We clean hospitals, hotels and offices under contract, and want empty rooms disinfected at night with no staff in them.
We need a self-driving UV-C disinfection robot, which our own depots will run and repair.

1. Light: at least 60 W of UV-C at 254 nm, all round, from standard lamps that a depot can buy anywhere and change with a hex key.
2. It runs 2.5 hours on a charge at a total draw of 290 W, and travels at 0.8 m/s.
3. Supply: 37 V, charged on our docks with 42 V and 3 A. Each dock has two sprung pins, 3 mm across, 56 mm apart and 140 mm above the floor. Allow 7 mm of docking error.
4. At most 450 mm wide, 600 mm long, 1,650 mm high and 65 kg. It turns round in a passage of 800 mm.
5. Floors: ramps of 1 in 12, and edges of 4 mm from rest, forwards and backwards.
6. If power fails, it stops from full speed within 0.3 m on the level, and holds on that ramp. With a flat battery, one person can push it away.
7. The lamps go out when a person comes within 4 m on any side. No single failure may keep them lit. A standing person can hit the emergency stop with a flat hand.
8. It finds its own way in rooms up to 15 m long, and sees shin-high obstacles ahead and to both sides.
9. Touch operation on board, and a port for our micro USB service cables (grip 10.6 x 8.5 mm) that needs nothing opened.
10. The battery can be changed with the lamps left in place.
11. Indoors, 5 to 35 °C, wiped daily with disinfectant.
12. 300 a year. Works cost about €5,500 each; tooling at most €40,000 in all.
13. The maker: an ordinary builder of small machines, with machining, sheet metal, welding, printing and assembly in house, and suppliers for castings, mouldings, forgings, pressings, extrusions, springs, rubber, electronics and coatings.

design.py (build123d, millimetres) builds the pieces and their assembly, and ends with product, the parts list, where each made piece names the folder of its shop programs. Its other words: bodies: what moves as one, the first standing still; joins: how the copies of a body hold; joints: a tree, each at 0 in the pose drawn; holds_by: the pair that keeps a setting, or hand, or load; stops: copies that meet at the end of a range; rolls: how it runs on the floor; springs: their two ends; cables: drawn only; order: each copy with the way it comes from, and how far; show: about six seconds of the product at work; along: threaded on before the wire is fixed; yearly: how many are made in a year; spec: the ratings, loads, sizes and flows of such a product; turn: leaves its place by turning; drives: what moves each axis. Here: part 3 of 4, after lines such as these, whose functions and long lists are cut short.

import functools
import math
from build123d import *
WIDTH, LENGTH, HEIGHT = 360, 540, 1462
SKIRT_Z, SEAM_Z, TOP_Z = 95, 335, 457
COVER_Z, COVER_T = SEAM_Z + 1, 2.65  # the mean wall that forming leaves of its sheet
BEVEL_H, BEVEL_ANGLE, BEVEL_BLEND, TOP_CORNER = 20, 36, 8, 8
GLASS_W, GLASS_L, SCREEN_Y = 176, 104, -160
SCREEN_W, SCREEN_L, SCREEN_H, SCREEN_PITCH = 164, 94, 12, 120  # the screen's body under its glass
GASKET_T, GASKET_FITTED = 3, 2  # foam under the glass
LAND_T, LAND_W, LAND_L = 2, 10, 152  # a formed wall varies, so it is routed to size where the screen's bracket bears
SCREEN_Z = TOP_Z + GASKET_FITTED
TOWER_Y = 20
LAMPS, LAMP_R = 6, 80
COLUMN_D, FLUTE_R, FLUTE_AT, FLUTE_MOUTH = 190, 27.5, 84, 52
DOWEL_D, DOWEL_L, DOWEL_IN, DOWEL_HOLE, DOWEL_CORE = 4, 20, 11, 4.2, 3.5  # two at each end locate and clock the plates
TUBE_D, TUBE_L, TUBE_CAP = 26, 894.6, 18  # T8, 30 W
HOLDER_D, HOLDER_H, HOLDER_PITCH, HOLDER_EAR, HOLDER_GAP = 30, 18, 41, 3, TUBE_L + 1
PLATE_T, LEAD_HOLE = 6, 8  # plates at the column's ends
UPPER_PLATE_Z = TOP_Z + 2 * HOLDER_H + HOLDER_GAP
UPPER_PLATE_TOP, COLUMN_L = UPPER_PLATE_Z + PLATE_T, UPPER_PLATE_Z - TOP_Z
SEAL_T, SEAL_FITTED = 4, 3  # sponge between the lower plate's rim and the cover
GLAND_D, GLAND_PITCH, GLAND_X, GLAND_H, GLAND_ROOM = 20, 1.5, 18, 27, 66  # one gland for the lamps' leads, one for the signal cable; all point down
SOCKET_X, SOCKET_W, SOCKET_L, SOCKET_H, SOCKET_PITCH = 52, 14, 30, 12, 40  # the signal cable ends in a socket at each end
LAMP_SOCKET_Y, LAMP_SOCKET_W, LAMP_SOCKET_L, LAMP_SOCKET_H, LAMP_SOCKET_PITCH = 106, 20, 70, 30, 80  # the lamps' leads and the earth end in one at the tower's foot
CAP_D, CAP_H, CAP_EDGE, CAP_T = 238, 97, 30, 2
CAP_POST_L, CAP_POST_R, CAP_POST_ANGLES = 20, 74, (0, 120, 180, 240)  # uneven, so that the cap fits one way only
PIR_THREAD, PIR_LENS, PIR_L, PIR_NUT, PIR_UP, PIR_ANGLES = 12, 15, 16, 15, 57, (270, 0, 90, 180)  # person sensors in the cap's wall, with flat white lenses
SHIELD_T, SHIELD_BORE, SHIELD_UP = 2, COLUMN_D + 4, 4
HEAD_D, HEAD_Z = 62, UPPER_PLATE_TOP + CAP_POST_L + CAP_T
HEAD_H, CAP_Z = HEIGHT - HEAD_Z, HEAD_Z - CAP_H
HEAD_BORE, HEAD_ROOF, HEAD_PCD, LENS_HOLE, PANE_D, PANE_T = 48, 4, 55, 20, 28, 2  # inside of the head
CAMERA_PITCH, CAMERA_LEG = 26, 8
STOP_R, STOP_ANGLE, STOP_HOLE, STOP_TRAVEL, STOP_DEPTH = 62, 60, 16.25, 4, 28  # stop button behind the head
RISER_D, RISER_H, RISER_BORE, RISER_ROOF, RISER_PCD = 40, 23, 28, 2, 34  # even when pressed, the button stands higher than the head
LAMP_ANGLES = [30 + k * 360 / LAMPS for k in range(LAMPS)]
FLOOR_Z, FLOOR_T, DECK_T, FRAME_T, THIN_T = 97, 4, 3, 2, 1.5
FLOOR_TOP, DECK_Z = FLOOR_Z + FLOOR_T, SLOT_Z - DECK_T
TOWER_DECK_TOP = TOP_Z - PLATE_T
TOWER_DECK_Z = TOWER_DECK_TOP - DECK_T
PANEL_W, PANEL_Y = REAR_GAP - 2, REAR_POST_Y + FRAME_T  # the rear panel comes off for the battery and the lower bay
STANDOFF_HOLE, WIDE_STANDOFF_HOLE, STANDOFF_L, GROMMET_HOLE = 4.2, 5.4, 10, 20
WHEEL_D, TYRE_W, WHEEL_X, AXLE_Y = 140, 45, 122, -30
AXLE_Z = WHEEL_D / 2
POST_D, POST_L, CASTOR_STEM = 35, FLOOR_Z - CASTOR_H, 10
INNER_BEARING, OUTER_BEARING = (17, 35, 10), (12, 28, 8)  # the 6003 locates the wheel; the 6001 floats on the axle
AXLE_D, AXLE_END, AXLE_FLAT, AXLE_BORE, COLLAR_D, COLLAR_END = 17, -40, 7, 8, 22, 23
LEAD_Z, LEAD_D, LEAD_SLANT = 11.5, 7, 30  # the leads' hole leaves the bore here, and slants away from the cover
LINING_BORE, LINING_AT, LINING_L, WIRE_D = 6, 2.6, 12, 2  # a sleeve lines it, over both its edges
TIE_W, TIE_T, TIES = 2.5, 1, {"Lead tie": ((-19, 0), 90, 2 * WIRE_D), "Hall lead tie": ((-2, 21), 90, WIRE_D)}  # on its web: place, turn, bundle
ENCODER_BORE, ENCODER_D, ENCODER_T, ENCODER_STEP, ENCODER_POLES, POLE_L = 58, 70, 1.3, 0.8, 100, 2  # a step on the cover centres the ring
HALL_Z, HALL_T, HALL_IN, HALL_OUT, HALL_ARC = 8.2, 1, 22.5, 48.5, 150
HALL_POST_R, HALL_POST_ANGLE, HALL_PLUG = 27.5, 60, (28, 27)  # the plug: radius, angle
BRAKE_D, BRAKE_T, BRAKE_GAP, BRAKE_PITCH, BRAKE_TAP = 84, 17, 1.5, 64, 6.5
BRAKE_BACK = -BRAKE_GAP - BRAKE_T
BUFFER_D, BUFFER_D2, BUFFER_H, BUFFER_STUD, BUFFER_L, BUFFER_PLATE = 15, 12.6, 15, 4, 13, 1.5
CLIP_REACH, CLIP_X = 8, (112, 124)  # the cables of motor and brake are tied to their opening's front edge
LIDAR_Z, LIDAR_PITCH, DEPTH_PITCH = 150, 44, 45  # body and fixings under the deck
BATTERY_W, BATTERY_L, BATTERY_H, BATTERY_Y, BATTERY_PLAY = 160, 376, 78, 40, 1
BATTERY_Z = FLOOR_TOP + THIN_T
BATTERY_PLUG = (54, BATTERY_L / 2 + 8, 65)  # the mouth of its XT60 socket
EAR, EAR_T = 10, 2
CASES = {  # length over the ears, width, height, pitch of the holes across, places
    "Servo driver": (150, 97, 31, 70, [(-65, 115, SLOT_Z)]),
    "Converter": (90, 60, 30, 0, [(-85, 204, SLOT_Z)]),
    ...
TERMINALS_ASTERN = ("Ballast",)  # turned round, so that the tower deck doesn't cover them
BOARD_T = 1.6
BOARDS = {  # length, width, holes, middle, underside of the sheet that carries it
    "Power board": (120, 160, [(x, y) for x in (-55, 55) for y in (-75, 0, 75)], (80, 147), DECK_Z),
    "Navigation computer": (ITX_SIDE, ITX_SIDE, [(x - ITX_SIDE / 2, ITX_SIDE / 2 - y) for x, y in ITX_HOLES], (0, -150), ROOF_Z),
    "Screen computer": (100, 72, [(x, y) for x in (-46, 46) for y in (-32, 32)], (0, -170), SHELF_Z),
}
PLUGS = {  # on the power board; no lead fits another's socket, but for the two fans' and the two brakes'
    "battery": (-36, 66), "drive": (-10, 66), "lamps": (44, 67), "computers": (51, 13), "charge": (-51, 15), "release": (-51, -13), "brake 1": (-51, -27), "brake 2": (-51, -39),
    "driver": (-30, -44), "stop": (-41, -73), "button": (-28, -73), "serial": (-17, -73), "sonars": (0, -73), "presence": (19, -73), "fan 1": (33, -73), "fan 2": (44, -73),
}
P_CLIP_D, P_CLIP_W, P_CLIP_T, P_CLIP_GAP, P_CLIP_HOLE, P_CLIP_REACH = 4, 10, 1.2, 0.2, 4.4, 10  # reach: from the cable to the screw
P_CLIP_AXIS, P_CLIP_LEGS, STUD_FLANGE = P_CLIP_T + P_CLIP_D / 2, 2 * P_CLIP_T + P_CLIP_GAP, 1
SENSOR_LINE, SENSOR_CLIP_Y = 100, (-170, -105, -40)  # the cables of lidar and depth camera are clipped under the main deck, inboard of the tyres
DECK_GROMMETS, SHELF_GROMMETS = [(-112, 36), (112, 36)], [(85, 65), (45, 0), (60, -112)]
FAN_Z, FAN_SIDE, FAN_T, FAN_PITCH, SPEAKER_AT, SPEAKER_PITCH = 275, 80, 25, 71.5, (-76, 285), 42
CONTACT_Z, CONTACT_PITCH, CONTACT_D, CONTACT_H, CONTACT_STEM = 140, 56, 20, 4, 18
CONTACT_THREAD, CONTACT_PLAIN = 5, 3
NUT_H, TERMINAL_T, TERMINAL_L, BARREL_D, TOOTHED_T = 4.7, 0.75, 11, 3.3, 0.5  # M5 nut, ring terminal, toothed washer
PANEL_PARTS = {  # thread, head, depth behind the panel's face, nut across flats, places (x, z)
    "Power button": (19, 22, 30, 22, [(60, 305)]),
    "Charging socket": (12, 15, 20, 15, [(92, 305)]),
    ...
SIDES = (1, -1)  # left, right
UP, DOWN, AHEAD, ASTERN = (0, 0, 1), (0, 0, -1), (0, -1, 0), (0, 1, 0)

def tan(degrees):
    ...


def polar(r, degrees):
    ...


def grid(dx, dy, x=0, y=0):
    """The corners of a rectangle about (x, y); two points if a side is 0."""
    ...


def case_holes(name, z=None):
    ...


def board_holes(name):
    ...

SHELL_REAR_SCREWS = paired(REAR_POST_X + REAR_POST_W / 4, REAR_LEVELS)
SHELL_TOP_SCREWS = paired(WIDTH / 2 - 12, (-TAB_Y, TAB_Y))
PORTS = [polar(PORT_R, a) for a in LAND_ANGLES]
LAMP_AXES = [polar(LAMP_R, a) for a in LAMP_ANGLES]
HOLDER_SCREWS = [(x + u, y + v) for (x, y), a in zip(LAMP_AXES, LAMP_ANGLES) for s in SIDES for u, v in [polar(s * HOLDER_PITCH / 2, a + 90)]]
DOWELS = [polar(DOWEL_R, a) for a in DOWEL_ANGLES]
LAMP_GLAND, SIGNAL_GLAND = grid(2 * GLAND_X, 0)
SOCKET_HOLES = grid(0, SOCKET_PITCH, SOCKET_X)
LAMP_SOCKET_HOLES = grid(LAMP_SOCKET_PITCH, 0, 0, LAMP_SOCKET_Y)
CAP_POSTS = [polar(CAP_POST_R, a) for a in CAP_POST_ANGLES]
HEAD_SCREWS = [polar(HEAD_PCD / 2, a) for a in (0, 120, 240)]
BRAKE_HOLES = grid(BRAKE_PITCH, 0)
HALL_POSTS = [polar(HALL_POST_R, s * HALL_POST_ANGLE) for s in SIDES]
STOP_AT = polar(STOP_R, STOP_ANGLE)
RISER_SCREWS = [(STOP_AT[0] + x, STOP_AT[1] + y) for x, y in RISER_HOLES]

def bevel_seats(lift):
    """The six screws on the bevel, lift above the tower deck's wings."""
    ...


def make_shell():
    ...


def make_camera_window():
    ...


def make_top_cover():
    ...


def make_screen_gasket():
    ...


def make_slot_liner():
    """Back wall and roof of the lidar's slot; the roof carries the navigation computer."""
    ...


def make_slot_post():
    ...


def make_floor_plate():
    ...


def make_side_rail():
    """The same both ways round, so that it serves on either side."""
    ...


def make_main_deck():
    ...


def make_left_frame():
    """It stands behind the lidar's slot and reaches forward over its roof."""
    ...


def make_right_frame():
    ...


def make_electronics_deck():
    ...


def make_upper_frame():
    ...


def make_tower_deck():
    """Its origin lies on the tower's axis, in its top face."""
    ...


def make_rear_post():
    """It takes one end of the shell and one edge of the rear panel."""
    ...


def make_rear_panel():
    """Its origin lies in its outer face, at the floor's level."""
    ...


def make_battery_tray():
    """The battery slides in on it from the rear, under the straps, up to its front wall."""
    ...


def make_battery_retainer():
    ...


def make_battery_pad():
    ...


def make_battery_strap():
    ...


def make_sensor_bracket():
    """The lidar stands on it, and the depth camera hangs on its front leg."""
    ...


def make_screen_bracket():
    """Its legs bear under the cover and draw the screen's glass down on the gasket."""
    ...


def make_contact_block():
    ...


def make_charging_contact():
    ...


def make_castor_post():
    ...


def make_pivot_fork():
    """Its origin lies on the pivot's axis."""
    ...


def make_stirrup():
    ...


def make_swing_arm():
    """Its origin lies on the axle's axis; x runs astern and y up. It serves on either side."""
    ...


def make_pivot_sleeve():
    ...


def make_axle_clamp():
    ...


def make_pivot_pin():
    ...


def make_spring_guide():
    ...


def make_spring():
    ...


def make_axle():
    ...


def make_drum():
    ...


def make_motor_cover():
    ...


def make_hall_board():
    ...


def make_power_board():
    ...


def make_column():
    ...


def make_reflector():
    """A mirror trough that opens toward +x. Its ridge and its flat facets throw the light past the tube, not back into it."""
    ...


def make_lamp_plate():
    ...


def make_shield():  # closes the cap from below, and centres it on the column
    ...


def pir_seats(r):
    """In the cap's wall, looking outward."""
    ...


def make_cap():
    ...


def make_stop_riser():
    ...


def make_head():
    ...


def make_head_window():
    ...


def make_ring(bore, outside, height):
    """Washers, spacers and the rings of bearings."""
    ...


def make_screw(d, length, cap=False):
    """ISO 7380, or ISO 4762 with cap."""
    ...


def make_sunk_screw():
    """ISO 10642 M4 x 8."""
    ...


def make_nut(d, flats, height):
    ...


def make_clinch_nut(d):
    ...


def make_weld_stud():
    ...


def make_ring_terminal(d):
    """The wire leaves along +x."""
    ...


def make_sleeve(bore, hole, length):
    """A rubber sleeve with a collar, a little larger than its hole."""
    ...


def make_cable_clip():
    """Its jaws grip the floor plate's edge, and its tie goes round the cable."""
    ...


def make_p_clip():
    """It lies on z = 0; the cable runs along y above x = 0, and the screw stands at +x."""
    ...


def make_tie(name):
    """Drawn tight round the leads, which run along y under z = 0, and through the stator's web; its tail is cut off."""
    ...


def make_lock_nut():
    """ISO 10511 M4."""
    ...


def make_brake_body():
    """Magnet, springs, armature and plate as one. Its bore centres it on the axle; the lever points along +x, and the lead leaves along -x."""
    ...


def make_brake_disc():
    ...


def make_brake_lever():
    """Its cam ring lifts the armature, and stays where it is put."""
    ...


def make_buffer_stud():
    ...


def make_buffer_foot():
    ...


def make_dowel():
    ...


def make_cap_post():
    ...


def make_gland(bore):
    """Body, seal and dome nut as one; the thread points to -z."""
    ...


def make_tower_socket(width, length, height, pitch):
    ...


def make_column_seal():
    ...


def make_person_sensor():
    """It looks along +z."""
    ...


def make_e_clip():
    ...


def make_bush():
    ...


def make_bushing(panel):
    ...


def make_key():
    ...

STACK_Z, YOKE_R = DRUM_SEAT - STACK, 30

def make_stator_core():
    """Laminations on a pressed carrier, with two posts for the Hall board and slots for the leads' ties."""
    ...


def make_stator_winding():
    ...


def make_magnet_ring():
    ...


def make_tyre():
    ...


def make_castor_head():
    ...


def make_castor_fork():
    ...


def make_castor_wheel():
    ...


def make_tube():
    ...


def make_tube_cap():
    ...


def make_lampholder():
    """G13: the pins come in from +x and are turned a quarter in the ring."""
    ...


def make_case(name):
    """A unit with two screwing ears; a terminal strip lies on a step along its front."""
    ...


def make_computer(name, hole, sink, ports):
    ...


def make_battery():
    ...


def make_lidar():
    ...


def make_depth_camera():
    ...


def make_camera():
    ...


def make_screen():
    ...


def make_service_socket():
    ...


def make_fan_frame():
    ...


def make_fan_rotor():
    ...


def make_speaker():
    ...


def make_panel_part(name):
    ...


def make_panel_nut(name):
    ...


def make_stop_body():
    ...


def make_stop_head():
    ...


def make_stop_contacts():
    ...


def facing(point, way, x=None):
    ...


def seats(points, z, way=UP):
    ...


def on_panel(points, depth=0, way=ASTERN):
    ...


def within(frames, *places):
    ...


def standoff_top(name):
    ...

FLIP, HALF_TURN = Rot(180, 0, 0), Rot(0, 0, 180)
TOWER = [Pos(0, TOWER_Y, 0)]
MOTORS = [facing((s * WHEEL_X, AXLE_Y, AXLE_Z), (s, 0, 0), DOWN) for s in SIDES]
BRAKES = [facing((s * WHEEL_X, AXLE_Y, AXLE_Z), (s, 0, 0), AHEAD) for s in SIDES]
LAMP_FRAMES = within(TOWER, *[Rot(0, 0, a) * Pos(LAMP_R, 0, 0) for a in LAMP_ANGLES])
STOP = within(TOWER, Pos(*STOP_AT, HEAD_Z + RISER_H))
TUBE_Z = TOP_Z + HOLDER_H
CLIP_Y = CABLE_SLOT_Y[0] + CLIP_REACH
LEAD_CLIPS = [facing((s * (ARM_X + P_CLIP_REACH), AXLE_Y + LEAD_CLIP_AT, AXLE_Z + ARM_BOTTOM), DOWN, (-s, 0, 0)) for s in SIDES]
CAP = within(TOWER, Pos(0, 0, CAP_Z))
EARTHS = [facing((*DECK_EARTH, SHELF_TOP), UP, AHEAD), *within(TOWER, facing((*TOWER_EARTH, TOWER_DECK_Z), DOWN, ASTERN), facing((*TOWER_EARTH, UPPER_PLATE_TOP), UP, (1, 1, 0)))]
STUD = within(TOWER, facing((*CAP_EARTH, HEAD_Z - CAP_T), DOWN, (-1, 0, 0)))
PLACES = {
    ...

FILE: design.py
    "Shell screw": seats(SHELL_TOP_SCREWS, SEAM_Z) + on_panel(SHELL_REAR_SCREWS, PANEL_Y - LENGTH / 2),
    "Tower deck": [Pos(0, TOWER_Y, TOWER_DECK_TOP)],
    "Lamp plate": within(TOWER, Pos(0, 0, TOWER_DECK_TOP), Pos(0, 0, UPPER_PLATE_Z)),
    "Lampholder": within(LAMP_FRAMES, Pos(0, 0, TOP_Z)) + within(LAMP_FRAMES, Pos(0, 0, UPPER_PLATE_Z) * FLIP),
    "Holder screw": within(TOWER, *seats(HOLDER_SCREWS, TOP_Z + HOLDER_EAR), *seats(HOLDER_SCREWS, UPPER_PLATE_Z - HOLDER_EAR, DOWN)),
    "Column": within(TOWER, Pos(0, 0, TOP_Z)),
    "Column screw": within(TOWER, *seats(PORTS, TOWER_DECK_Z, DOWN), *seats(PORTS, UPPER_PLATE_TOP)),
    "Dowel": within(TOWER, *seats(DOWELS, TOP_Z, DOWN), *seats(DOWELS, UPPER_PLATE_Z)),
    "Column seal": within(TOWER, Pos(0, 0, TOWER_DECK_TOP)),
    "Holder grommet": within(TOWER, *seats(LAMP_AXES, TOWER_DECK_TOP, DOWN), *seats(LAMP_AXES, UPPER_PLATE_TOP)),
    **{name: within(TOWER, *seats([at], TOWER_DECK_TOP, DOWN), *seats([at], UPPER_PLATE_Z, DOWN)) for name, at in (("Lamp gland", LAMP_GLAND), ("Signal gland", SIGNAL_GLAND))},
    "Tower socket": within(TOWER, *seats([(SOCKET_X, 0)], TOWER_DECK_Z, DOWN), *seats([(SOCKET_X, 0)], UPPER_PLATE_TOP)),
    "Foot socket screw": within(TOWER, *seats(SOCKET_HOLES, TOWER_DECK_Z - EAR_T, DOWN)),
    "Top socket screw": within(TOWER, *seats(SOCKET_HOLES, UPPER_PLATE_TOP + EAR_T)),
    "Lamp socket": within(TOWER, facing((0, LAMP_SOCKET_Y, TOWER_DECK_Z), DOWN, ASTERN)),
    "Lamp socket screw": within(TOWER, *seats(LAMP_SOCKET_HOLES, TOWER_DECK_Z - EAR_T, DOWN)),
    "Reflector": within(LAMP_FRAMES, Pos(FLUTE_AT - LAMP_R, 0, TOP_Z)),
    "Top cover": [Pos(0, 0, COVER_Z)],
    "Cover screw": bevel_seats(COVER_T),
    "Cover nut": within(bevel_seats(-DECK_T), FLIP),
    "Screen": [Pos(0, SCREEN_Y, SCREEN_Z)],
    "Screen gasket": [Pos(0, SCREEN_Y, SCREEN_Z - GASKET_T)],
    "Screen bracket": [Pos(0, SCREEN_Y, TOP_Z - LAND_T) * FLIP],
    "Screen screw": seats(grid(SCREEN_PITCH, 0, 0, SCREEN_Y), SCREEN_Z - SCREEN_H - THIN_T, DOWN),
    "Shield": within(TOWER, Pos(0, 0, CAP_Z + SHIELD_UP)),
    "UV-C lamp tube": within(LAMP_FRAMES, Pos(0, 0, TUBE_Z)),
    "Tube cap": within(LAMP_FRAMES, Pos(0, 0, TUBE_Z), Pos(0, 0, TUBE_Z + TUBE_L) * FLIP),
    "Cap": CAP,
    "Person sensor": within(CAP, *pir_seats(CAP_D / 2)),
    "Person sensor nut": within(CAP, *[seat * FLIP for seat in pir_seats(math.sqrt((CAP_D / 2 - CAP_T) ** 2 - (PIR_NUT / 2) ** 2))]),
    "Cap post": within(TOWER, *seats(CAP_POSTS, UPPER_PLATE_TOP)),
    "Cap screw": within(TOWER, *seats(CAP_POSTS, HEAD_Z)),
    "Earth stud": STUD,
    "Earth washer": EARTHS + within(STUD, Pos(0, 0, STUD_FLANGE + TERMINAL_T)),
    "Earth terminal": within(EARTHS, Pos(0, 0, TOOTHED_T)) + within(STUD, Pos(0, 0, STUD_FLANGE)),
    "Earth screw": within(EARTHS[::2], Pos(0, 0, TOOTHED_T + TERMINAL_T)),
    "Tower earth screw": within(EARTHS[1:2], Pos(0, 0, TOOTHED_T + TERMINAL_T)),
    "Earth nut": within(STUD, Pos(0, 0, STUD_FLANGE + TERMINAL_T + TOOTHED_T)),
    "Ceiling camera": within(TOWER, Pos(0, 0, HEAD_Z)),
    "Camera screw": within(TOWER, *seats(grid(CAMERA_PITCH, CAMERA_PITCH), HEAD_Z - CAP_T, DOWN)),
    "Head": within(TOWER, Pos(0, 0, HEAD_Z)),
    "Head window": within(TOWER, Pos(0, 0, HEIGHT - PANE_T)),
    "Head screw": within(TOWER, *seats(HEAD_SCREWS, HEAD_Z - CAP_T, DOWN)),
    **{f"Emergency stop {part}": STOP for part in ("body", "head", "contacts")},
    "Emergency stop nut": within(STOP, Pos(0, 0, -RISER_ROOF) * FLIP),
    "Stop riser": within(TOWER, Pos(*STOP_AT, HEAD_Z)),
    "Riser screw": within(TOWER, *seats(RISER_SCREWS, HEAD_Z - CAP_T, DOWN)),
}


def placed(name, piece):
    return [place * piece for place in PLACES[name]]


if __name__ == "__main__":
    m3, short_m4, m4, m5 = make_screw(3, 8), make_screw(4, 6), make_screw(4, 8), make_screw(5, 10)
    assembly = Compound(children=[
        *placed("Floor plate", make_floor_plate()),  # Floor plate
        *placed("Side rail", make_side_rail()),  # Side rail
        *placed("Main deck", make_main_deck()),  # Main deck
        *placed("Slot liner", make_slot_liner()),  # Slot liner
        *placed("Slot post", make_slot_post()),  # Slot post
        *placed("Left frame", make_left_frame()),  # Left frame
        *placed("Right frame", make_right_frame()),  # Right frame
        *placed("Electronics deck", make_electronics_deck()),  # Electronics deck
        *placed("Upper frame", make_upper_frame()),  # Upper frame
        *placed("Tower deck", make_tower_deck()),  # Tower deck
        *placed("Rear post", make_rear_post()),  # Rear post
        *placed("Rear panel", make_rear_panel()),  # Rear panel
        *placed("Shell", make_shell()),  # Shell
        *placed("Camera window", make_camera_window()),  # Camera window
        *placed("Top cover", make_top_cover()),  # Top cover
        *placed("Screen", make_screen()),  # Screen
        *placed("Screen gasket", make_screen_gasket()),  # Screen gasket
        *placed("Screen bracket", make_screen_bracket()),  # Screen bracket
        *placed("Battery tray", make_battery_tray()),  # Battery tray
        *placed("Battery pad", make_battery_pad()),  # Battery pad
        *placed("Battery", make_battery()),  # Battery
        *placed("Battery strap", make_battery_strap()),  # Battery strap
        *placed("Battery retainer", make_battery_retainer()),  # Battery retainer
        *placed("Sensor bracket", make_sensor_bracket()),  # Sensor bracket
        *placed("Lidar", make_lidar()),  # Lidar
        *placed("Depth camera", make_depth_camera()),  # Depth camera
        *placed("Castor post", make_castor_post()),  # Castor post
        *placed("Castor head", make_castor_head()),  # Castor head, thread lock
        *placed("Castor fork", make_castor_fork()),  # Castor fork
        *placed("Castor wheel", make_castor_wheel()),  # Castor wheel
        *placed("Pivot fork", make_pivot_fork()),  # Pivot fork
        *placed("Stirrup", make_stirrup()),  # Stirrup
        *placed("Pivot sleeve", make_pivot_sleeve()),  # Pivot sleeve
        *placed("Pivot pin", make_pivot_pin()),  # Pivot pin
        *placed("Pivot clip", make_e_clip()),  # Pivot clip
        *placed("Pivot bush", make_bush()),  # Pivot bush
        *placed("Swing arm", make_swing_arm()),  # Swing arm
        *placed("Axle clamp", make_axle_clamp()),  # Axle clamp
        *placed("Spring", make_spring()),  # Spring
        *placed("Spring guide", make_spring_guide()),  # Spring guide
        *placed("Buffer", make_buffer_foot()),  # Buffer
        *placed("Buffer stud", make_buffer_stud()),  # Buffer stud, thread lock
        *placed("Axle", make_axle()),  # Axle
        *placed("Stator key", make_key()),  # Stator key
        *placed("Stator core", make_stator_core()),  # Stator core
        *placed("Stator winding", make_stator_winding()),  # Stator winding
        *placed("Hall board", make_hall_board()),  # Hall board
        *placed("Drum", make_drum()),  # Drum
        *placed("Rotor magnet ring", make_magnet_ring()),  # Rotor magnet ring
        *placed("Tyre", make_tyre()),  # Tyre
        *placed("Motor cover", make_motor_cover()),  # Motor cover
        *placed("Encoder ring", make_ring(ENCODER_BORE, ENCODER_D, ENCODER_T)),  # Encoder ring
        *placed("Cover bearing inner ring", make_ring(INNER_BEARING[0], 22.8, INNER_BEARING[2])),  # Cover bearing inner ring
        *placed("Cover bearing outer ring", make_ring(23, *INNER_BEARING[1:])),  # Cover bearing outer ring
        *placed("Drum bearing inner ring", make_ring(OUTER_BEARING[0], 17.1, OUTER_BEARING[2])),  # Drum bearing inner ring
        *placed("Drum bearing outer ring", make_ring(17.3, *OUTER_BEARING[1:])),  # Drum bearing outer ring
        *placed("Lead sleeve", make_ring(LINING_BORE, LEAD_D + 0.2, LINING_L)),  # Lead sleeve
        *placed("Lead tie", make_tie("Lead tie")),  # Lead tie
        *placed("Hall lead tie", make_tie("Hall lead tie")),  # Hall lead tie
        *placed("Axle grommet", make_sleeve(6, AXLE_BORE, 7.5)),  # Axle grommet
        *placed("Brake body", make_brake_body()),  # Brake body
        *placed("Brake disc", make_brake_disc()),  # Brake disc
        *placed("Brake lever", make_brake_lever()),  # Brake lever
        *placed("Cable clip", make_cable_clip()),  # Cable clip
        *placed("Lead clip", make_p_clip()),  # Lead clip
        *placed("Sensor cable clip", make_p_clip()),  # Sensor cable clip
        *placed("Servo driver", make_case("Servo driver")),  # Servo driver
        *placed("Converter", make_case("Converter")),  # Converter
        *placed("Gyro", make_case("Gyro")),  # Gyro
        *placed("Inverter", make_case("Inverter")),  # Inverter
        *placed("Ballast", make_case("Ballast")),  # Ballast
        *placed("Router", make_case("Router")),  # Router
        *placed("Power board", make_power_board()),  # Power board
        *placed("Navigation computer", make_computer("Navigation computer", 3.96, 90, 8)),  # Navigation computer
        *placed("Screen computer", make_computer("Screen computer", 3.2, 28, 4)),  # Screen computer
        *placed("Service socket", make_service_socket()),  # Service socket
        *placed("Contact block", make_contact_block()),  # Contact block
        *placed("Charging contact", make_charging_contact()),  # Charging contact
        *placed("Fan frame", make_fan_frame()),  # Fan frame
        *placed("Fan rotor", make_fan_rotor()),  # Fan rotor
        *placed("Speaker", make_speaker()),  # Speaker
        *placed("Power button", make_panel_part("Power button")),  # Power button
        *placed("Power button nut", make_panel_nut("Power button")),  # Power button nut
        *placed("Charging socket", make_panel_part("Charging socket")),  # Charging socket
        *placed("Charging socket nut", make_panel_nut("Charging socket")),  # Charging socket nut
        *placed("Main switch", make_panel_part("Main switch")),  # Main switch

        *placed("Main switch nut", make_panel_nut("Main switch")),  # Main switch nut
        *placed("Fuse holder", make_panel_part("Fuse holder")),  # Fuse holder
        *placed("Fuse holder nut", make_panel_nut("Fuse holder")),  # Fuse holder nut
        *placed("Charge fuse holder", make_panel_part("Charge fuse holder")),  # Charge fuse holder
        *placed("Charge fuse holder nut", make_panel_nut("Charge fuse holder")),  # Charge fuse holder nut
        *placed("Release switch", make_panel_part("Release switch")),  # Release switch
        *placed("Release switch nut", make_panel_nut("Release switch")),  # Release switch nut
        *placed("Sonar", make_panel_part("Sonar")),  # Sonar
        *placed("Sonar nut", make_panel_nut("Sonar")),  # Sonar nut
        *placed("Column", make_column()),  # Column
        *placed("Dowel", make_dowel()),  # Dowel
        *placed("Column seal", make_column_seal()),  # Column seal
        *placed("Reflector", make_reflector()),  # Reflector
        *placed("Lamp plate", make_lamp_plate()),  # Lamp plate
        *placed("Lampholder", make_lampholder()),  # Lampholder
        *placed("Holder grommet", make_sleeve(3, LEAD_HOLE, PLATE_T)),  # Holder grommet
        *placed("Lamp gland", make_gland(10)),  # Lamp gland
        *placed("Signal gland", make_gland(7)),  # Signal gland
        *placed("Tower socket", make_tower_socket(SOCKET_W, SOCKET_L, SOCKET_H, SOCKET_PITCH)),  # Tower socket
        *placed("Lamp socket", make_tower_socket(LAMP_SOCKET_W, LAMP_SOCKET_L, LAMP_SOCKET_H, LAMP_SOCKET_PITCH)),  # Lamp socket
        *placed("UV-C lamp tube", make_tube()),  # UV-C lamp tube
        *placed("Tube cap", make_tube_cap()),  # Tube cap
        *placed("Shield", make_shield()),  # Shield
        *placed("Cap", make_cap()),  # Cap
        *placed("Cap post", make_cap_post()),  # Cap post, thread lock
        *placed("Person sensor", make_person_sensor()),  # Person sensor
        *placed("Person sensor nut", make_nut(PIR_THREAD, PIR_NUT, 3)),  # Person sensor nut
        *placed("Stop riser", make_stop_riser()),  # Stop riser
        *placed("Head", make_head()),  # Head
        *placed("Head window", make_head_window()),  # Head window
        *placed("Ceiling camera", make_camera()),  # Ceiling camera
        *placed("Emergency stop body", make_stop_body()),  # Emergency stop body
        *placed("Emergency stop head", make_stop_head()),  # Emergency stop head
        *placed("Emergency stop contacts", make_stop_contacts()),  # Emergency stop contacts
        *placed("Emergency stop nut", make_ring(16, 20, 4)),  # Emergency stop nut
        *placed("Deck grommet", make_bushing(DECK_T)),  # Deck grommet
        *placed("Shelf grommet", make_bushing(FRAME_T)),  # Shelf grommet
        *placed("Standoff", make_ring(3, STANDOFF_HOLE, STANDOFF_L)),  # Standoff
        *placed("Computer standoff", make_ring(3, WIDE_STANDOFF_HOLE, STANDOFF_L)),  # Computer standoff
        *placed("Rail nut", make_clinch_nut(5)),  # Rail nut
        *placed("Frame nut", make_clinch_nut(5)),  # Frame nut
        *placed("Deck nut", make_clinch_nut(4)),  # Deck nut
        *placed("Shelf nut", make_clinch_nut(4)),  # Shelf nut
        *placed("Rear post nut", make_clinch_nut(4)),  # Rear post nut
        *placed("Cover nut", make_clinch_nut(4)),  # Cover nut
        *placed("Socket nut", make_clinch_nut(3)),  # Socket nut
        *placed("Contact nut", make_nut(5, 8, NUT_H)),  # Contact nut
        *placed("Contact terminal", make_ring_terminal(5)),  # Contact terminal
        *placed("Earth terminal", make_ring_terminal(4)),  # Earth terminal
        *placed("Earth stud", make_weld_stud()),  # Earth stud
        *placed("Earth nut", make_nut(4, 7, 3.2)),  # Earth nut
        *placed("Earth washer", make_ring(4.3, 8, TOOTHED_T)),  # Earth washer
        *placed("Clip stud", make_weld_stud()),  # Clip stud
        *placed("Clip nut", make_lock_nut()),  # Clip nut
        *placed("Castor washer", make_ring(10.5, 20, 2)),  # Castor washer
        *placed("Castor screw", make_screw(10, 16)),  # Castor screw, thread lock
        *placed("Guide screw", make_screw(6, 12)),  # Guide screw, thread lock
        *placed("Column screw", make_screw(6, 20, True)),  # Column screw, thread lock
        *placed("Clamp screw", make_screw(5, 20, True)),  # Clamp screw, thread lock
        *placed("Fork screw", make_sunk_screw()),  # Fork screw, thread lock
        *placed("Rail screw", m5),  # Rail screw, thread lock
        *placed("Frame screw", m5),  # Frame screw, thread lock
        *placed("Brake screw", make_screw(4, 25)),  # Brake screw, thread lock
        *placed("Lead clip screw", make_screw(4, 10)),  # Lead clip screw, nylon patch
        *placed("Tower earth screw", make_screw(4, 10)),  # Tower earth screw
        *placed("Strap screw", m4),  # Strap screw, thread lock
        *placed("Post screw", m4),  # Post screw, thread lock
        *placed("Liner screw", m4),  # Liner screw, thread lock
        *placed("Unit screw", m4),  # Unit screw, nylon patch
        *placed("Rear post screw", m4),  # Rear post screw, thread lock
        *placed("Panel screw", m4),  # Panel screw, nylon patch
        *placed("Fan screw", m4),  # Fan screw, nylon patch
        *placed("Cover screw", m4),  # Cover screw, nylon patch
        *placed("Cap screw", m4),  # Cap screw, nylon patch
        *placed("Stirrup screw", short_m4),  # Stirrup screw, thread lock
        *placed("Bracket screw", short_m4),  # Bracket screw, thread lock
        *placed("Retainer screw", short_m4),  # Retainer screw, nylon patch
        *placed("Shell screw", short_m4),  # Shell screw, nylon patch
        *placed("Earth screw", short_m4),  # Earth screw
        *placed("Motor cover screw", m3),  # Motor cover screw, thread lock
        *placed("Lidar screw", m3),  # Lidar screw, nylon patch
        *placed("Depth camera screw", m3),  # Depth camera screw, thread lock
        *placed("Board screw", m3),  # Board screw, nylon patch
        *placed("Socket screw", m3),  # Socket screw, nylon patch
        *placed("Speaker screw", m3),  # Speaker screw, nylon patch
        *placed("Block screw", m3),  # Block screw, nylon patch
        *placed("Holder screw", m3),  # Holder screw, nylon patch
        *placed("Screen screw", m3),  # Screen screw, thread lock
        *placed("Head screw", m3),  # Head screw, thread lock
        *placed("Riser screw", m3),  # Riser screw, thread lock
        *placed("Top socket screw", make_screw(3, 6)),  # Top socket screw, nylon patch
        *placed("Lamp socket screw", make_screw(3, 6)),  # Lamp socket screw, nylon patch
        *placed("Foot socket screw", make_screw(3, 10)),  # Foot socket screw, nylon patch
        *placed("Hall board screw", make_screw(2.5, 6)),  # Hall board screw, nylon patch
        *placed("Camera screw", make_screw(2.5, 6)),  # Camera screw, thread lock
    ])


# ---------------------------------------------------------------- the product

def named(name):
    return f"{name}, thread lock" if name in LOCKED else f"{name}, nylon patch" if name in PATCHED else name


def every(*names):
    return [f"{named(name)}-{k + 1}" for name in names for k in range(len(PLACES[name]))]


def share(k, of, *names):
    """The copies of the k-th of so many equal lots."""
    return [copy for name in names for n in [len(PLACES[name]) // of] for copy in every(name)[k * n:(k + 1) * n]]


def joined(how, *pairs):
    """Each copy of the first name, with the copy of the second that its lot belongs to."""
    return [[a, b, how] for many, few in pairs for k, b in enumerate(every(few)) for a in share(k, len(PLACES[few]), many)]


def made(name, material, finish, **more):
    return {name: {"folder": name.lower().replace(" ", "_"), "material": material, "finish": finish, **more}}


def bought(name, what, material, finish, grams, threads=(), **more):
    return {named(name): {"bought": what, "material": material, "finish": finish, "grams": grams, **({"threads": list(threads)} if threads else {}), **more}}


def standard(what, *names, **more):
    return {named(name): {"bought": what, **more} for name in names}


def thread(d, start, end, points=((0, 0),), male=False, pitch=None):
    pitch = pitch or {2.5: 0.45, 3: 0.5, 4: 0.7, 5: 0.8, 6: 1, 8: 1.25, 10: 1.5}[d]
    return [{"male": male, "d": d, "pitch": pitch, "from": [x, y, start], "to": [x, y, end]} for x, y in points]


def panel_unit(name, what, finish, grams):
    d = PANEL_PARTS[name][0]
    return {**bought(name, what, "pa66", finish, grams, thread(d, 0, -14, male=True, pitch=1)), **bought(f"{name} nut", what, "brass", "nickel", d / 8, thread(d, 0, 3, pitch=1))}


def cable(d, finish, *corners, moving=("base", 0)):
    """A cable through corners that are rounded to a little over three diameters; its first points may lie on a moving body."""
    points, through = [Vector(*c) for c in corners], []
    ways = [(b - a).normalized() for a, b in zip(points, points[1:])]
    for p, a, b in zip(points, ways[:1] + ways, ways + ways[-1:]):
        back = (3 * d + 1) * tan(a.get_angle(b) / 2)
        through += [(p - a * back, a), (p + b * back, b)] if back > 0.01 else [(p, a)]
    rows = [[moving[0] if k < moving[1] else "base", [round(v, 2) for v in p], [round(v, 3) for v in way]] for k, (p, way) in enumerate(through)]
    return {"d": d, "finish": finish, "through": rows}


def twin(d, *corners, sheath="plastic", colours=("black", "red")):
    """A black and a red lead side by side."""
    return [cable(d, f"{colour} {sheath}", *[[v + s * 0.4 * d for v in corner] for corner in corners]) for s, colour in zip(SIDES, colours)]


def over(point, z):
    return point[0], point[1], z


def arch(a, z, b):
    """Up from a, across at the height z, and down to b."""
    return a, over(a, z), over(b, z), b


def terminal(name, x, k=0):
    _, width, height, _, places = CASES[name]
    return places[k][0] + x, places[k][1] + (width / 2 - 6) * (1 if name in TERMINALS_ASTERN else -1), places[k][2] + height / 2


def plug(name, dy=0, dx=0):
    x, y = BOARDS["Power board"][3]
    return x + PLUGS[name][0] + dx, y + PLUGS[name][1] + dy, standoff_top("Power board") + BOARD_T + 7


def socket(name, x, lead=30):
    """The last two corners of a cable that goes into a computer's socket."""
    _, width, _, (_, y), _ = BOARDS[name]
    return [(x, y + width / 2 + back, standoff_top(name) + BOARD_T + 7) for back in (lead, 0)]


def lug(name, lead, dz=0, k=0, dx=0):
    """The first two corners of a cable that leaves a part on the rear panel."""
    _, _, depth, _, places = PANEL_PARTS[name]
    return [(places[k][0] + dx, PANEL_Y - depth - ahead, places[k][1] + dz) for ahead in (0, lead)]


def battery_lead(dx, z):
    """Out of the battery's socket, and up behind the main deck."""
    x, y, low = BATTERY_PLUG[0] + dx, BATTERY_Y + BATTERY_PLUG[1], BATTERY_Z + BATTERY_PLUG[2]
    return [(x, y, low), (x, y + 18, low), (x, y + 18, z)]


def barrel(name, k, lead):
    """The first two corners of a wire that leaves a ring terminal."""
    return [tuple((PLACES[name][k] * Pos(TERMINAL_L + out, 0, BARREL_D / 2)).position) for out in (0, lead)]


def looped(start, reach, swing, end):
    """A service loop from the rear panel forward to y = reach and back, so that the panel can be laid aside with its leads on."""
    x, _, z = start
    return start, (x, reach, z), (x + swing, reach, z), over(end, z), end


def in_tower(*corners):
    return [(x, TOWER_Y + y, z) for x, y, z in corners]


def pigtail(side, r, last):
    """From one end of the upper socket round the plate to an angle: slack to lift the cap and pull its plug."""
    z = UPPER_PLATE_TOP + 7
    return in_tower((SOCKET_X, side * SOCKET_L / 2, z), *[(*polar(r, side * a), z) for a in range(45, last + 1, 45)])


def lamp_socket(x, z, lead=14):
    """The last two corners of one of the tower's wires, which go into the lamp socket from ahead."""
    return in_tower(*[(x, LAMP_SOCKET_Y - LAMP_SOCKET_W / 2 - ahead, z) for ahead in (lead, 0)])


def lamp_plug(x):
    return x, TOWER_Y + LAMP_SOCKET_Y, TOWER_DECK_Z - LAMP_SOCKET_H


def tower_cables():
    """One screened cable in the column has the cores of camera, stop button, person sensors and earth."""
    (x, y), face, foot, low, high = SIGNAL_GLAND, SOCKET_X - SOCKET_W / 2, TOWER_DECK_TOP - GLAND_H, TOWER_DECK_Z - 7, UPPER_PLATE_TOP + 7
    tabs = HEAD_Z + RISER_H - STOP_DEPTH - 3
    down = lambda dy: in_tower((SOCKET_X, dy, TOWER_DECK_Z - SOCKET_H), (SOCKET_X, dy, 405))
    return [
        cable(7, GREY, *in_tower((x, y, foot), (x, y, UPPER_PLATE_Z))),
        cable(3, "grey PTFE", *in_tower(*arch((x, y, foot), foot - 12, (SOCKET_X, -40, low)), (SOCKET_X, -SOCKET_L / 2, low))),
        cable(3, "grey PTFE", *in_tower((x, y, UPPER_PLATE_Z), (x, y, high), (face, y, high))),
        cable(3, "grey PTFE", *pigtail(1, 57, 270), *in_tower((0, 0, high), (0, 0, HEAD_Z + CAMERA_LEG))),
        cable(3, "black PTFE", *pigtail(-1, 51, 225), *in_tower((0, 55, tabs), (STOP_AT[0] - 4.4, STOP_AT[1] + 6.6, tabs))),
        cable(4, GREY, *down(-8), *through_shelf(1, -3, -3, 380, 290), over(socket(PC, 27, 28)[0], 290), *socket(PC, 27, 28)),
        cable(4, BLACK, *down(0), *through_shelf(1, -3, 3, 380, 280), over(plug("stop"), 280), plug("stop")),
        cable(3, GREY, *down(8), *through_shelf(1, 2, 5, 380, 270), over(plug("presence"), 270), plug("presence")),
    ]


def person_sensor_cables():
    """From the upper socket to each sensor in turn, under the cap's roof."""
    barrel_r, rim, high = CAP_D / 2 - PIR_L + 3, COLUMN_D / 2 - 1, UPPER_PLATE_TOP + 11
    rise = lambda a: in_tower(*[(*polar(barrel_r, a), z) for z in (CAP_Z + PIR_UP + PIR_THREAD / 2 - 1, high - 3)])
    return [cable(2.5, "grey PTFE", *corners) for corners in (
        [*pigtail(1, 61, 225), *rise(PIR_ANGLES[0] - 1)[::-1]],
        *[[*rise(a + 1), *in_tower(*[(*polar(rim, a + on), high) for on in (30, 60)]), *rise(a + 89)[::-1]] for a in PIR_ANGLES[:-1]])]


def earth_wires():
    deck, tower, plate, cap = (functools.partial(barrel, "Earth terminal", k) for k in range(4))
    source, face, low, high = terminal("Inverter", -45), SOCKET_X - SOCKET_W / 2, tower(0)[0][2], plate(0)[0][2]
    return [cable(2.5, "green-yellow PTFE", *corners) for corners in (
        [source, over(source, 380), over(deck(10)[1], 380), *deck(10)[::-1]],
        [deck(0)[0], *arch(deck(16)[1], 396, lamp_plug(-32))],
        [*tower(40), *lamp_socket(-32, low, 26)],
        [*tower(12), *in_tower((25, 23, low), (face, 8, low))],
        [*plate(20), *in_tower((28, 22, high), (face, 8, high))],
        [*pigtail(1, 65, 225), *cap(30)[::-1]])]


def through_shelf(k, dx, dy, *heights):
    return [(SHELF_GROMMETS[k][0] + dx, SHELF_GROMMETS[k][1] + dy, z) for z in heights]


def stator_leads():
    """Three phases and the Hall board's cable, from the axle's bore through the slanted hole and along the web, where they are tied; along the motor's z."""
    def out(u, v):
        start, level = LEAD_Z + u * tan(LEAD_SLANT), COLLAR_END - WIRE_D + u
        return (u, v, 2), (u, v, start), (u - (level - start) / tan(LEAD_SLANT), v, level)

    web, ends, (_, tied) = COLLAR_END - WIRE_D / 2, STACK_Z - 2.5, TIES["Hall lead tie"][0]
    phases = [(colour, [*out(u, v), (-25 - u / 2, v, out(u, v)[2][2]), *[(*polar(r, a), ends) for r in (28.5, 34.5)]])  # 1.3 mm2
              for u, v, a, colour in ((-1, -1, 188, "yellow"), (-1, 1, 176, "green"), (1, -1, 197, "blue"))]
    return [*phases, ("grey", [*out(1, 1), *[(x, y, web) for x, y in ((-27.5, 1), (-26.5, 12.6), (-11, tied), (7, tied), polar(*HALL_PLUG))], (*polar(*HALL_PLUG), HALL_Z)])]


def through_deck(side, dx, dy, *heights):
    x, y = DECK_GROMMETS[1]
    return [(side * (x + dx), y + dy, z) for z in heights]


def drive_cables(k):
    """The motor's cable leaves the axle and goes round the stirrup; the brake's lead runs along the arm and through the stirrup."""
    side, arm = SIDES[k], f"{SIDE_NAMES[k]} arm"
    local = lambda frame, *points: [tuple((frame * Pos(*p)).position) for p in points]
    rise = lambda x, *heights: [(side * x, CLIP_Y, z) for z in heights]
    end, brake = terminal("Servo driver", (15, -20)[k]), plug(f"brake {k + 1}")
    return [
        *[cable(WIRE_D, f"{colour} PTFE", *local(MOTORS[k], *corners), moving=(arm, 4 * len(corners))) for colour, corners in stator_leads()],
        cable(6, BLACK, *local(MOTORS[k], (0, 0, 2)), (side * 58, AXLE_Y, AXLE_Z), (side * 58, CLIP_Y, 76), *rise(CLIP_X[0], 76, 125),
              *through_deck(side, 0, 3, 165, 240), over(end, 240), end, moving=(arm, 2)),
        cable(P_CLIP_D, BLACK, *local(BRAKES[k], *[(-BRAKE_D / 2 - out, 0, BRAKE_BACK + 4) for out in (0, 5)]), *local(LEAD_CLIPS[k], *[(x, side * y, P_CLIP_AXIS) for x, y in ((-4, -18), (0, -9), (0, 14))]),
              *rise(CLIP_X[1], 58, 120), *through_deck(side, 5.5, 0, 160, 228), over(brake, 228), brake, moving=(arm, 9)),
    ]


def sensor_cable(side, *start):
    """From the lidar or the depth camera through three clips, and up to the navigation computer."""
    x, z = side * SENSOR_LINE, DECK_Z - STUD_FLANGE - P_CLIP_AXIS
    return cable(P_CLIP_D, GREY, *start, (x, SENSOR_CLIP_Y[0] - 15, z), (x, SENSOR_CLIP_Y[-1] + 15, z), *through_deck(side, -2, -5, 168, 256), *socket(PC, side * 63, 40))


def lamp_cables(k):
    """A lead of two cores from each of a tube's holders to the lamp socket, and from its plug to the ballast."""
    (x, y), (u, v) = LAMP_AXES[k], polar(3.1, LAMP_ANGLES[k])
    high, low, foot = UPPER_PLATE_TOP + 12, TOWER_DECK_Z - 16, TOWER_DECK_TOP - GLAND_H
    pole = (26, 0, -26, -16, 8, 16)[k]
    past_glands = in_tower((0.92 * x, 25, low)) if y < 0 else []
    into_socket = lamp_socket(pole, low, 26) if pole else lamp_socket(pole, low)[1:]  # the rear holder stands right in front of it
    return [cable(3, "white PTFE", *corners) for corners in (
        [*in_tower((x, y, TOP_Z), (x, y, low)), *past_glands, *into_socket],
        [*in_tower((x, y, UPPER_PLATE_Z), (x, y, high), *[(LAMP_GLAND[0] + u, v, z) for z in (high, foot - 12 - k)]), *lamp_socket(pole, foot)],
        *[arch(lamp_plug(-25 + 5 * (2 * k + end)), 402 - k, terminal("Ballast", -85 + 25 * (2 * (k % 2) + end), k // 2)) for end in (0, 1)])]


def put(copies, way=UP, travel=30):
    return {"put": copies, "from": list(way), "travel": travel}


def moved(copies, *path):
    return {"put": copies, "path": [list(move) for move in path]}


def group(name, first, *steps):
    return {"group": name, "steps": [{"put": first}, *steps]}


def drive_steps(k):
    side, out, inward = SIDE_NAMES[k], (SIDES[k], 0, 0), (-SIDES[k], 0, 0)
    mine, slant = lambda *names: share(k, 2, *names), (SIDES[k] * tan(LEAD_SLANT), 0, 1)
    return [
        group(f"{side} drum", mine("Drum"), put(mine("Tyre"), out, 50), put(mine("Rotor magnet ring"), inward, 40), put(mine("Drum bearing inner ring", "Drum bearing outer ring"), inward, 50)),
        group(f"{side} motor cover", mine("Motor cover"), put(mine("Encoder ring"), out, 15), put(mine("Cover bearing inner ring", "Cover bearing outer ring"), out, 15)),
        group(f"{side} stator", mine("Axle"), put(mine("Stator key"), DOWN, 10), put(mine("Lead sleeve"), slant, 15), put(mine("Stator core", "Stator winding"), out, 40),
              {"put": mine(*TIES), "in_place": "tied"}, put(mine("Hall board"), inward, 55), put(mine("Hall board screw"), inward, 55), put([f"@{side} motor cover"], inward, 60),
              put(mine("Axle grommet"), inward, 10)),
        group(f"{side} swing arm", mine("Swing arm"), put(mine("Pivot sleeve"), inward, 25), put(mine("Pivot bush")[:1], out, 15), put(mine("Pivot bush")[1:], inward, 15),
              *[put([buffer, stud], way, 15) for buffer, stud, way in zip(mine("Buffer"), mine("Buffer stud"), (UP, DOWN))]),
        group(f"{side} drive", [f"@{side} drum"], put([f"@{side} stator"], inward, 50), put(mine("Motor cover screw"), inward, 15),
              put(mine("Brake body", "Brake disc", "Brake lever"), inward, 45), put([f"@{side} swing arm"], UP, 90), put(mine("Brake screw"), inward, 30),
              put(mine("Axle clamp", "Lead clip"), DOWN, 70), put(mine("Clamp screw", "Lead clip screw"), DOWN, 80)),
        # The spring goes in from below, slack; the stirrup then lifts the arm against it with 50 N
        put(mine("Spring"), DOWN, 110), put([f"@{side} drive"], DOWN, 130),
        put(mine("Pivot pin"), inward, 70), put(mine("Pivot clip"), DOWN, 20),
        put(mine("Stirrup"), DOWN, 75), put(mine("Stirrup screw"), DOWN, 80),
    ]


def lamp_plate_steps(k):
    """The holders stand on the face toward the column, the glands on the lower face."""
    toward, away = (UP, DOWN)[k], (DOWN, UP)[k]
    return [put(share(k, 2, "Holder grommet"), away, 10), put(share(k, 2, "Lampholder"), toward), put(share(k, 2, "Holder screw"), toward), put(share(k, 2, "Lamp gland", "Signal gland"), DOWN)]


def rail_steps(k):
    nuts, inward = share(k, 2, "Rail nut"), (-30 * SIDES[k], 0, 0)
    return [group(f"{SIDE_NAMES[k]} rail", share(k, 2, "Side rail"), moved(nuts[:4], (0, 0, 5), inward), moved(nuts[4:], (0, 0, -5), inward)), put([f"@{SIDE_NAMES[k]} rail"], UP, 20)]


def frame_steps(k):
    return [group(f"frame {k + 1}", [FRAMES[k]], moved(share(k, 4, "Frame nut"), (0, 0, -5), (-30 * SIDES[k % 2], 0, 0))), put([f"@frame {k + 1}"], UP, 150)]


def rear_post_steps(k):
    *web, low, high = share(k, 2, "Rear post nut")
    name = f"{SIDE_NAMES[k]} rear post"
    return [group(name, share(k, 2, "Rear post"), put(web, AHEAD), moved([low], (0, 0, 5), (0, -30, 0)), moved([high], (0, 0, -5), (0, -30, 0))), put([f"@{name}"], ASTERN)]


def earth_steps(k, screw, way):
    return [put([copy], way, 15) for copy in (every("Earth washer")[k], every("Earth terminal")[k], screw)]


SIDE_NAMES = ("left", "right")
BEVELS = [(s * polar(1, BEVEL_ANGLE)[1], 0, polar(1, BEVEL_ANGLE)[0]) for s in SIDES]
LOCKED = ["Castor head", "Buffer stud", "Cap post", *[f"{name} screw" for name in ("Castor", "Guide", "Stirrup", "Clamp", "Fork", "Rail", "Strap", "Frame", "Bracket", "Post", "Liner", "Rear post",
                                                                                   "Column", "Motor cover", "Depth camera", "Head", "Riser", "Camera", "Screen", "Brake")]]
# Screws that touch plastic, which thread lock would crack, or that are undone in service
PATCHED = [f"{name} screw" for name in ("Unit", "Lidar", "Holder", "Board", "Hall board", "Socket", "Speaker", "Fan", "Block", "Cover", "Shell", "Panel", "Retainer", "Cap", "Lead clip",
                                        "Top socket", "Foot socket", "Lamp socket")]
CASTOR_NAMES = [f"{end} {side} castor" for side in SIDE_NAMES for end in ("front", "rear")]
FRAMES = every("Left frame", "Right frame", "Upper frame")
BLACK, RED, GREY = "black rubber", "red plastic", "grey plastic"
PC, UI = "Navigation computer", "Screen computer"
DC01, S235, C45, FREE_STEEL, STAINLESS = "steel DC01", "mild steel S235", "steel C45", "free-cutting steel 11SMnPb30", "stainless steel 303"
ALU, SHEET_ALU, EXTRUDED_ALU, MIRROR_ALU = "aluminium 6061-T6", "aluminium 5052-H32", "aluminium 6063-T6", "aluminium 1050-H14"
BRASS, POM = "brass C360", "acetal (POM)"
WHITE, DARK, ZINC = "white paint", "#3a3a3a paint", "zinc steel"
CASTOR = "swivel castor 50 x 20 rubber, stem M10 x 15, pedal, 40 kg"
STATOR = "wound stator 98 x 22 for a gearless brushless hub motor, 27 slots, 36 V, 7 N m"
BRAKE = "flat spring-applied brake 3.5 N m, 36 V 10 W, 84 x 17, for a square hub of 35, with latching hand release"
PIR = "passive infrared person sensor M12, 110 degrees, 5 m, 12 V 0.1 W, contact closed while powered and nobody is there"
P_CLIP = "nylon P-clip 4 mm, 10 wide, M4, black"
TIE = "cable tie 2.5 x 100, heat-stabilised nylon, 80 N"
TUBE = "germicidal UV-C lamp T8 G13, 100 V 30 W, 254 nm"
STOP_BUTTON = "emergency stop button for a 16 mm hole, red mushroom 30 mm, latching, two NC contacts 240 V 1.5 A"
TOOTHED = "toothed lock washer M4, DIN 6798 A, 4.3 x 8 x 0.5"
FAN = "axial fan 80 x 80 x 25, 12 V 2.2 W, with M4 inserts"
BUFFER = "rubber foot with stud 15 x 15, M4 x 13, 9 kg"
GLAND = "cable gland M20 x 1.5, nylon, IP68"
DECK_UNITS, SHELF_UNITS = ("Servo driver", "Converter", "Gyro"), ("Inverter", "Ballast", "Router")
DECK_UNIT_SCREWS = sum(len(case_holes(name)) for name in DECK_UNITS)
POWER_POSTS, LOWER_POSTS = len(board_holes("Power board")), len(board_holes("Power board") + board_holes(PC))

product = {
    "name": "UV-C disinfection mobile robot",
    "yearly": 300,
    "pieces": {
        **made("Shell", DC01, WHITE),
        **made("Top cover", "ABS", WHITE),
        **made("Camera window", "acrylic", "#2a2a2c plastic"),
        **made("Slot liner", DC01, WHITE),
        **made("Slot post", ALU, "aluminium"),
        **made("Floor plate", S235, DARK),
        **made("Side rail", DC01, ZINC),
        **made("Main deck", S235, "#b4b4b4 paint"),
        **made("Left frame", DC01, ZINC),
        **made("Right frame", DC01, ZINC),
        **made("Electronics deck", DC01, ZINC),
        **made("Upper frame", DC01, ZINC),
        **made("Tower deck", S235, ZINC),
        **made("Rear post", DC01, ZINC),
        **made("Rear panel", DC01, WHITE),
        **made("Battery tray", DC01, ZINC),
        **made("Battery pad", "foam", "black foam"),
        **made("Battery strap", DC01, ZINC),
        **made("Battery retainer", DC01, ZINC),
        **made("Screen gasket", "foam", "black foam"),
        **made("Sensor bracket", DC01, ZINC),
        **made("Screen bracket", DC01, ZINC),
        **made("Contact block", POM, "black plastic"),
        **made("Charging contact", BRASS, "nickel", threads=thread(CONTACT_THREAD, -CONTACT_STEM, -CONTACT_PLAIN, male=True)),
        **made("Castor post", FREE_STEEL, "blackened steel"),
        **made("Pivot fork", S235, DARK),
        **made("Stirrup", DC01, DARK),
        **made("Pivot sleeve", FREE_STEEL, "blackened steel"),
        **made("Pivot pin", STAINLESS, "stainless steel"),
        **made("Swing arm", ALU, "black anodised aluminium"),
        **made("Axle clamp", S235, ZINC),
        **made("Spring", "spring steel", "blackened steel"),
        **made("Spring guide", ALU, "aluminium"),
        **made("Axle", C45, "blackened steel"),
        **made("Drum", ALU, DARK),
        **made("Motor cover", ALU, DARK),
        **made("Hall board", "FR4", "green"),
        **made("Power board", "FR4", "green"),
        **made("Column", EXTRUDED_ALU, WHITE),
        **made("Reflector", MIRROR_ALU, "polished aluminium"),
        **made("Lamp plate", SHEET_ALU, WHITE),
        **made("Shield", SHEET_ALU, WHITE),
        **made("Cap", SHEET_ALU, WHITE),
        **made("Stop riser", ALU, WHITE),
        **made("Head", ALU, WHITE),
        **made("Head window", "acrylic", "clear"),
        **bought("UV-C lamp tube", TUBE, "glass", "#8ffcff glass", 120),
        **bought("Tube cap", TUBE, "aluminium", "aluminium", 6),
        **bought("Lampholder", "G13 rotary lampholder, UV-proof, 500 V 2 A, spring contacts", "pbt", "#1c1c30 plastic", 14),
        **bought("Holder grommet", "silicone sleeve grommet 3 x 8 x 6", "silicone rubber", "white rubber", 0.3),
        **bought("Lamp gland", f"{GLAND}, with a seal for six leads of 3 mm", "pa6", "light grey plastic", 13, thread(GLAND_D, 0, -8, male=True, pitch=GLAND_PITCH)),
        **bought("Signal gland", f"{GLAND}, cable 7 to 13 mm", "pa6", "light grey plastic", 13, thread(GLAND_D, 0, -8, male=True, pitch=GLAND_PITCH)),
        **bought("Tower socket", "latching socket, twelve poles and a leading earth pin, in a screw-down housing", "pbt", "grey plastic", 8),
        **bought("Lamp socket", "latching socket, 24 poles and a leading earth pin, 600 V 5 A, in a screw-down housing", "pbt", "grey plastic", 45),
        **bought("Column seal", f"self-adhesive closed-cell silicone foam strip {PLATE_T} x {SEAL_T}, joined to a ring", "silicone foam", "white foam", 5),
        **bought("Dowel", f"grooved pin ISO 8741 {DOWEL_D} x {DOWEL_L}, grooved over half its length", "stainless steel", "stainless steel", 2),
        **bought("Cap post", "male-female hexagon standoff M4 x 20 + 8, 7 across flats, brass", "brass", "brass", 7.2, thread(4, -1, -8, male=True) + thread(4, CAP_POST_L, CAP_POST_L - 8)),
        **bought("Castor head", CASTOR, "steel", "blackened steel", 60, thread(CASTOR_STEM, 0, 15, male=True)),
        **bought("Castor fork", CASTOR, "steel", "#444442 paint", 110),
        **bought("Castor wheel", CASTOR, "rubber", "#2c2a28 rubber", 38),
        **bought("Stator core", STATOR, "electrical steel", "steel", 680, thread(2.5, HALL_Z, HALL_Z + 7, HALL_POSTS)),
        **bought("Stator winding", STATOR, "copper", "copper", 260),
        **bought("Rotor magnet ring", "rotor for a gearless brushless hub motor, 110 x 99 x 27, 30 NdFeB poles on a steel ring", "steel", "nickel", 355),
        **bought("Encoder ring", f"magnetic encoder ring {ENCODER_D} x {ENCODER_BORE} x {ENCODER_T}, {ENCODER_POLES} poles of {POLE_L} mm on its face, on a steel carrier", "bonded ferrite", "black plastic", 7),
        **bought("Brake body", BRAKE, "steel", ZINC, 540, thread(4, BRAKE_BACK, BRAKE_BACK + BRAKE_TAP, BRAKE_HOLES)),
        **bought("Brake disc", BRAKE, "phenolic friction lining", "dark grey plastic", 12),
        **bought("Brake lever", BRAKE, "steel", "blackened steel", 30),
        **bought("Tyre", "solid tyre 5.5 inch, 140 x 45, non-marking", "rubber", "#353535 rubber", 175),
        **bought("Stator key", "parallel key DIN6885 A 5 x 5 x 10, steel C45", "steel C45", "bright steel", 1.7),
        **bought("Lead sleeve", "silicone sleeve 6 x 7.2 x 12", "silicone rubber", BLACK, 0.2),
        **bought("Lead tie", TIE, "pa66", "black plastic", 0.15, flexible=True),
        **bought("Hall lead tie", TIE, "pa66", "black plastic", 0.15, flexible=True),
        **bought("Axle grommet", "silicone sleeve grommet 6 x 8 x 7.5", "silicone rubber", BLACK, 0.2),
        **bought("Cable clip", "edge clip with cable tie, for an edge of 3 to 6 mm", "pa66", "black plastic", 1.5, flexible=True),
        **bought("Lead clip", P_CLIP, "pa6", "black plastic", 0.55, flexible=True),
        **bought("Sensor cable clip", P_CLIP, "pa6", "black plastic", 0.55, flexible=True),
        **bought("Clip stud", "weld stud M4 x 10, ISO 13918 PT, steel 4.8, copper plated", S235, "copper plated steel", 0.88, thread(4, 2, 10, male=True)),
        **bought("Contact terminal", "crimp ring terminal M5, bare, 0.5-1.5 mm2", "copper, tinned", "tin", 0.5),
        **bought("Earth terminal", "crimp ring terminal M4, bare, 1.5-2.5 mm2", "copper, tinned", "tin", 0.6),
        **bought("Earth stud", "weld stud M4 x 10, ISO 13918 PT, AlMg3", SHEET_ALU, "aluminium", 0.4, thread(4, 2, 10, male=True)),
        **bought("Earth washer", TOOTHED, "stainless steel", "stainless steel", 0.1),
        **bought("Pivot bush", "flanged plain bush 12 x 14 x 12, flange 20, plastic", "filled pa6 with solid lubricant", "dark grey plastic", 0.9),
        **bought("Buffer", BUFFER, "rubber", BLACK, 2.43),
        **bought("Buffer stud", BUFFER, "zinc steel", ZINC, 2.64, thread(BUFFER_STUD, 0, BUFFER_L, male=True)),
        **bought("Battery", "lithium-ion battery 37 V 26 Ah, 10S10P, with protection board, thermistor and XT60 socket", "pc-abs", "#1f4fa0 plastic", 6000),
        **bought("Servo driver", "two-channel hub motor servo driver, 24 to 48 V, 15 A a channel, CAN, stop input", "aluminium", "black anodised aluminium", 430),
        **bought("Converter", "DC-DC converter 30 to 60 V in, 12 V 10 A out", "aluminium", "aluminium", 280),
        **bought("Gyro", "gyro module, six axes, 5 V, USB", "aluminium", "blue anodised aluminium", 35),
        **bought("Inverter", "sine inverter 36 V in, 230 V 300 W out, isolated, fused", "aluminium", "aluminium", 750),
        **bought("Ballast", "electronic ballast for two T8 tubes of 30 W, 230 V", "steel", WHITE, 240),
        **bought("Router", "4G and dual-band Wi-Fi router, 12 V 4 W", "abs", "black plastic", 170),
        **bought(PC, "Mini-ITX computer with heat sink, SSD and CAN port, 12 V 25 W", "FR4", "dark green plastic", 720),
        **bought(UI, "quad-core 1.2 GHz interface computer, 12 V 5 W", "FR4", "dark green plastic", 90),
        **bought("Screen", "touch display 7 inch, 1024 x 600, with cover glass, 5 V 3 W", "aluminium", "black glass", 290, thread(3, -SCREEN_H, 7.5 - SCREEN_H, grid(SCREEN_PITCH, 0))),
        **bought("Lidar", "lidar scanner, 905 nm, 270 degrees, 20 m, 12 V 3 W", "pc", "black plastic", 210, thread(3, 0, 8, grid(LIDAR_PITCH, LIDAR_PITCH))),
        **bought("Depth camera", "depth camera 90 x 25 x 23, USB, 5 V 2 W", "aluminium", "dark grey paint", 72, thread(3, 0, 8, grid(DEPTH_PITCH, 0))),
        **bought("Ceiling camera", "camera module, 5 megapixels, on four standoffs, USB, 5 V 1 W", "FR4", "black plastic", 22, thread(2.5, 0, 6, grid(CAMERA_PITCH, CAMERA_PITCH))),
        **bought("Service socket", "micro USB socket in a screw-down housing", "pa66", "black plastic", 5),
        **bought("Person sensor", PIR, "pbt", "white plastic", 6, thread(PIR_THREAD, 0, -PIR_L, male=True, pitch=1)),
        **bought("Person sensor nut", PIR, "brass", "nickel", 1.5, thread(PIR_THREAD, 0, 3, pitch=1)),
        **bought("Computer standoff", "self-clinching standoff M3 x 10, heavy body 5.4, through thread", "steel", ZINC, 1.2, thread(3, 0, STANDOFF_L)),
        **bought("Fan frame", FAN, "pbt", "black plastic", 48, thread(4, 0, 10, grid(FAN_PITCH, FAN_PITCH)) + thread(4, FAN_T, FAN_T - 10, grid(FAN_PITCH, FAN_PITCH))),
        **bought("Fan rotor", FAN, "pbt", "dark grey plastic", 30),
        **bought("Speaker", "boxed loudspeaker 52 x 52, 4 ohm 3 W", "abs", "black plastic", 70, thread(3, 0, 8, grid(SPEAKER_PITCH, SPEAKER_PITCH))),
        **panel_unit("Power button", "panel push button 19 mm, momentary, 5 A", "stainless steel", 25),
        **panel_unit("Charging socket", "DC panel socket 5.5 x 2.5, M12, 48 V 5 A", "black plastic", 6),
        **panel_unit("Main switch", "latching main switch 22 mm, two poles, 48 V 30 A", "black plastic", 35),
        **panel_unit("Fuse holder", "panel fuse holder with ceramic fuse 6.3 x 32, 25 A, 125 V DC", "black plastic", 14),
        **panel_unit("Charge fuse holder", "panel fuse holder with ceramic fuse 5 x 20, 5 A, 125 V DC", "black plastic", 7),
        **panel_unit("Release switch", "panel key switch 19 mm, 2 positions, maintained, 1 NO + 1 NC, 48 V 2 A", "stainless steel", 30),
        **panel_unit("Sonar", "ultrasonic sensor M18, 40 kHz, 5 V", "black plastic", 12),
        **bought("Emergency stop body", STOP_BUTTON, "pa6", "black plastic", 5, thread(16, -9.5, -0.5, male=True, pitch=1)),
        **bought("Emergency stop head", STOP_BUTTON, "pa6", RED, 6),
        **bought("Emergency stop contacts", STOP_BUTTON, "pa6", GREY, 5),
        **bought("Emergency stop nut", STOP_BUTTON, "pa6", GREY, 1.5, thread(16, 0, 4, pitch=1)),
        **bought("Deck grommet", "nylon snap bushing, a cable grommet for a 20 mm hole in a 3 mm panel", "pa66", "black plastic", 0.7, flexible=True),
        **bought("Shelf grommet", "nylon snap bushing, a cable grommet for a 20 mm hole in a 2 mm panel", "pa66", "black plastic", 0.6, flexible=True),
        **standard("BEARING 6003", "Cover bearing inner ring", "Cover bearing outer ring"),
        **standard("BEARING 6001", "Drum bearing inner ring", "Drum bearing outer ring"),
        **standard("DIN6799 9", "Pivot clip"),
        **standard("CLINCH M5", "Rail nut", "Frame nut"),
        **standard("CLINCH M4", "Deck nut", "Shelf nut", "Rear post nut", "Cover nut"),
        **standard("CLINCH M3", "Socket nut"),
        **standard("ISO4032 M4", "Earth nut"),
        **standard("ISO10511 M4", "Clip nut"),
        **standard("STANDOFF M3x10", "Standoff"),
        **standard("ISO4032 M5", "Contact nut"),
        **standard("ISO7089 M10", "Castor washer"),
        **standard("ISO7380 M10x16", "Castor screw"),
        **standard("ISO7380 M6x12", "Guide screw"),
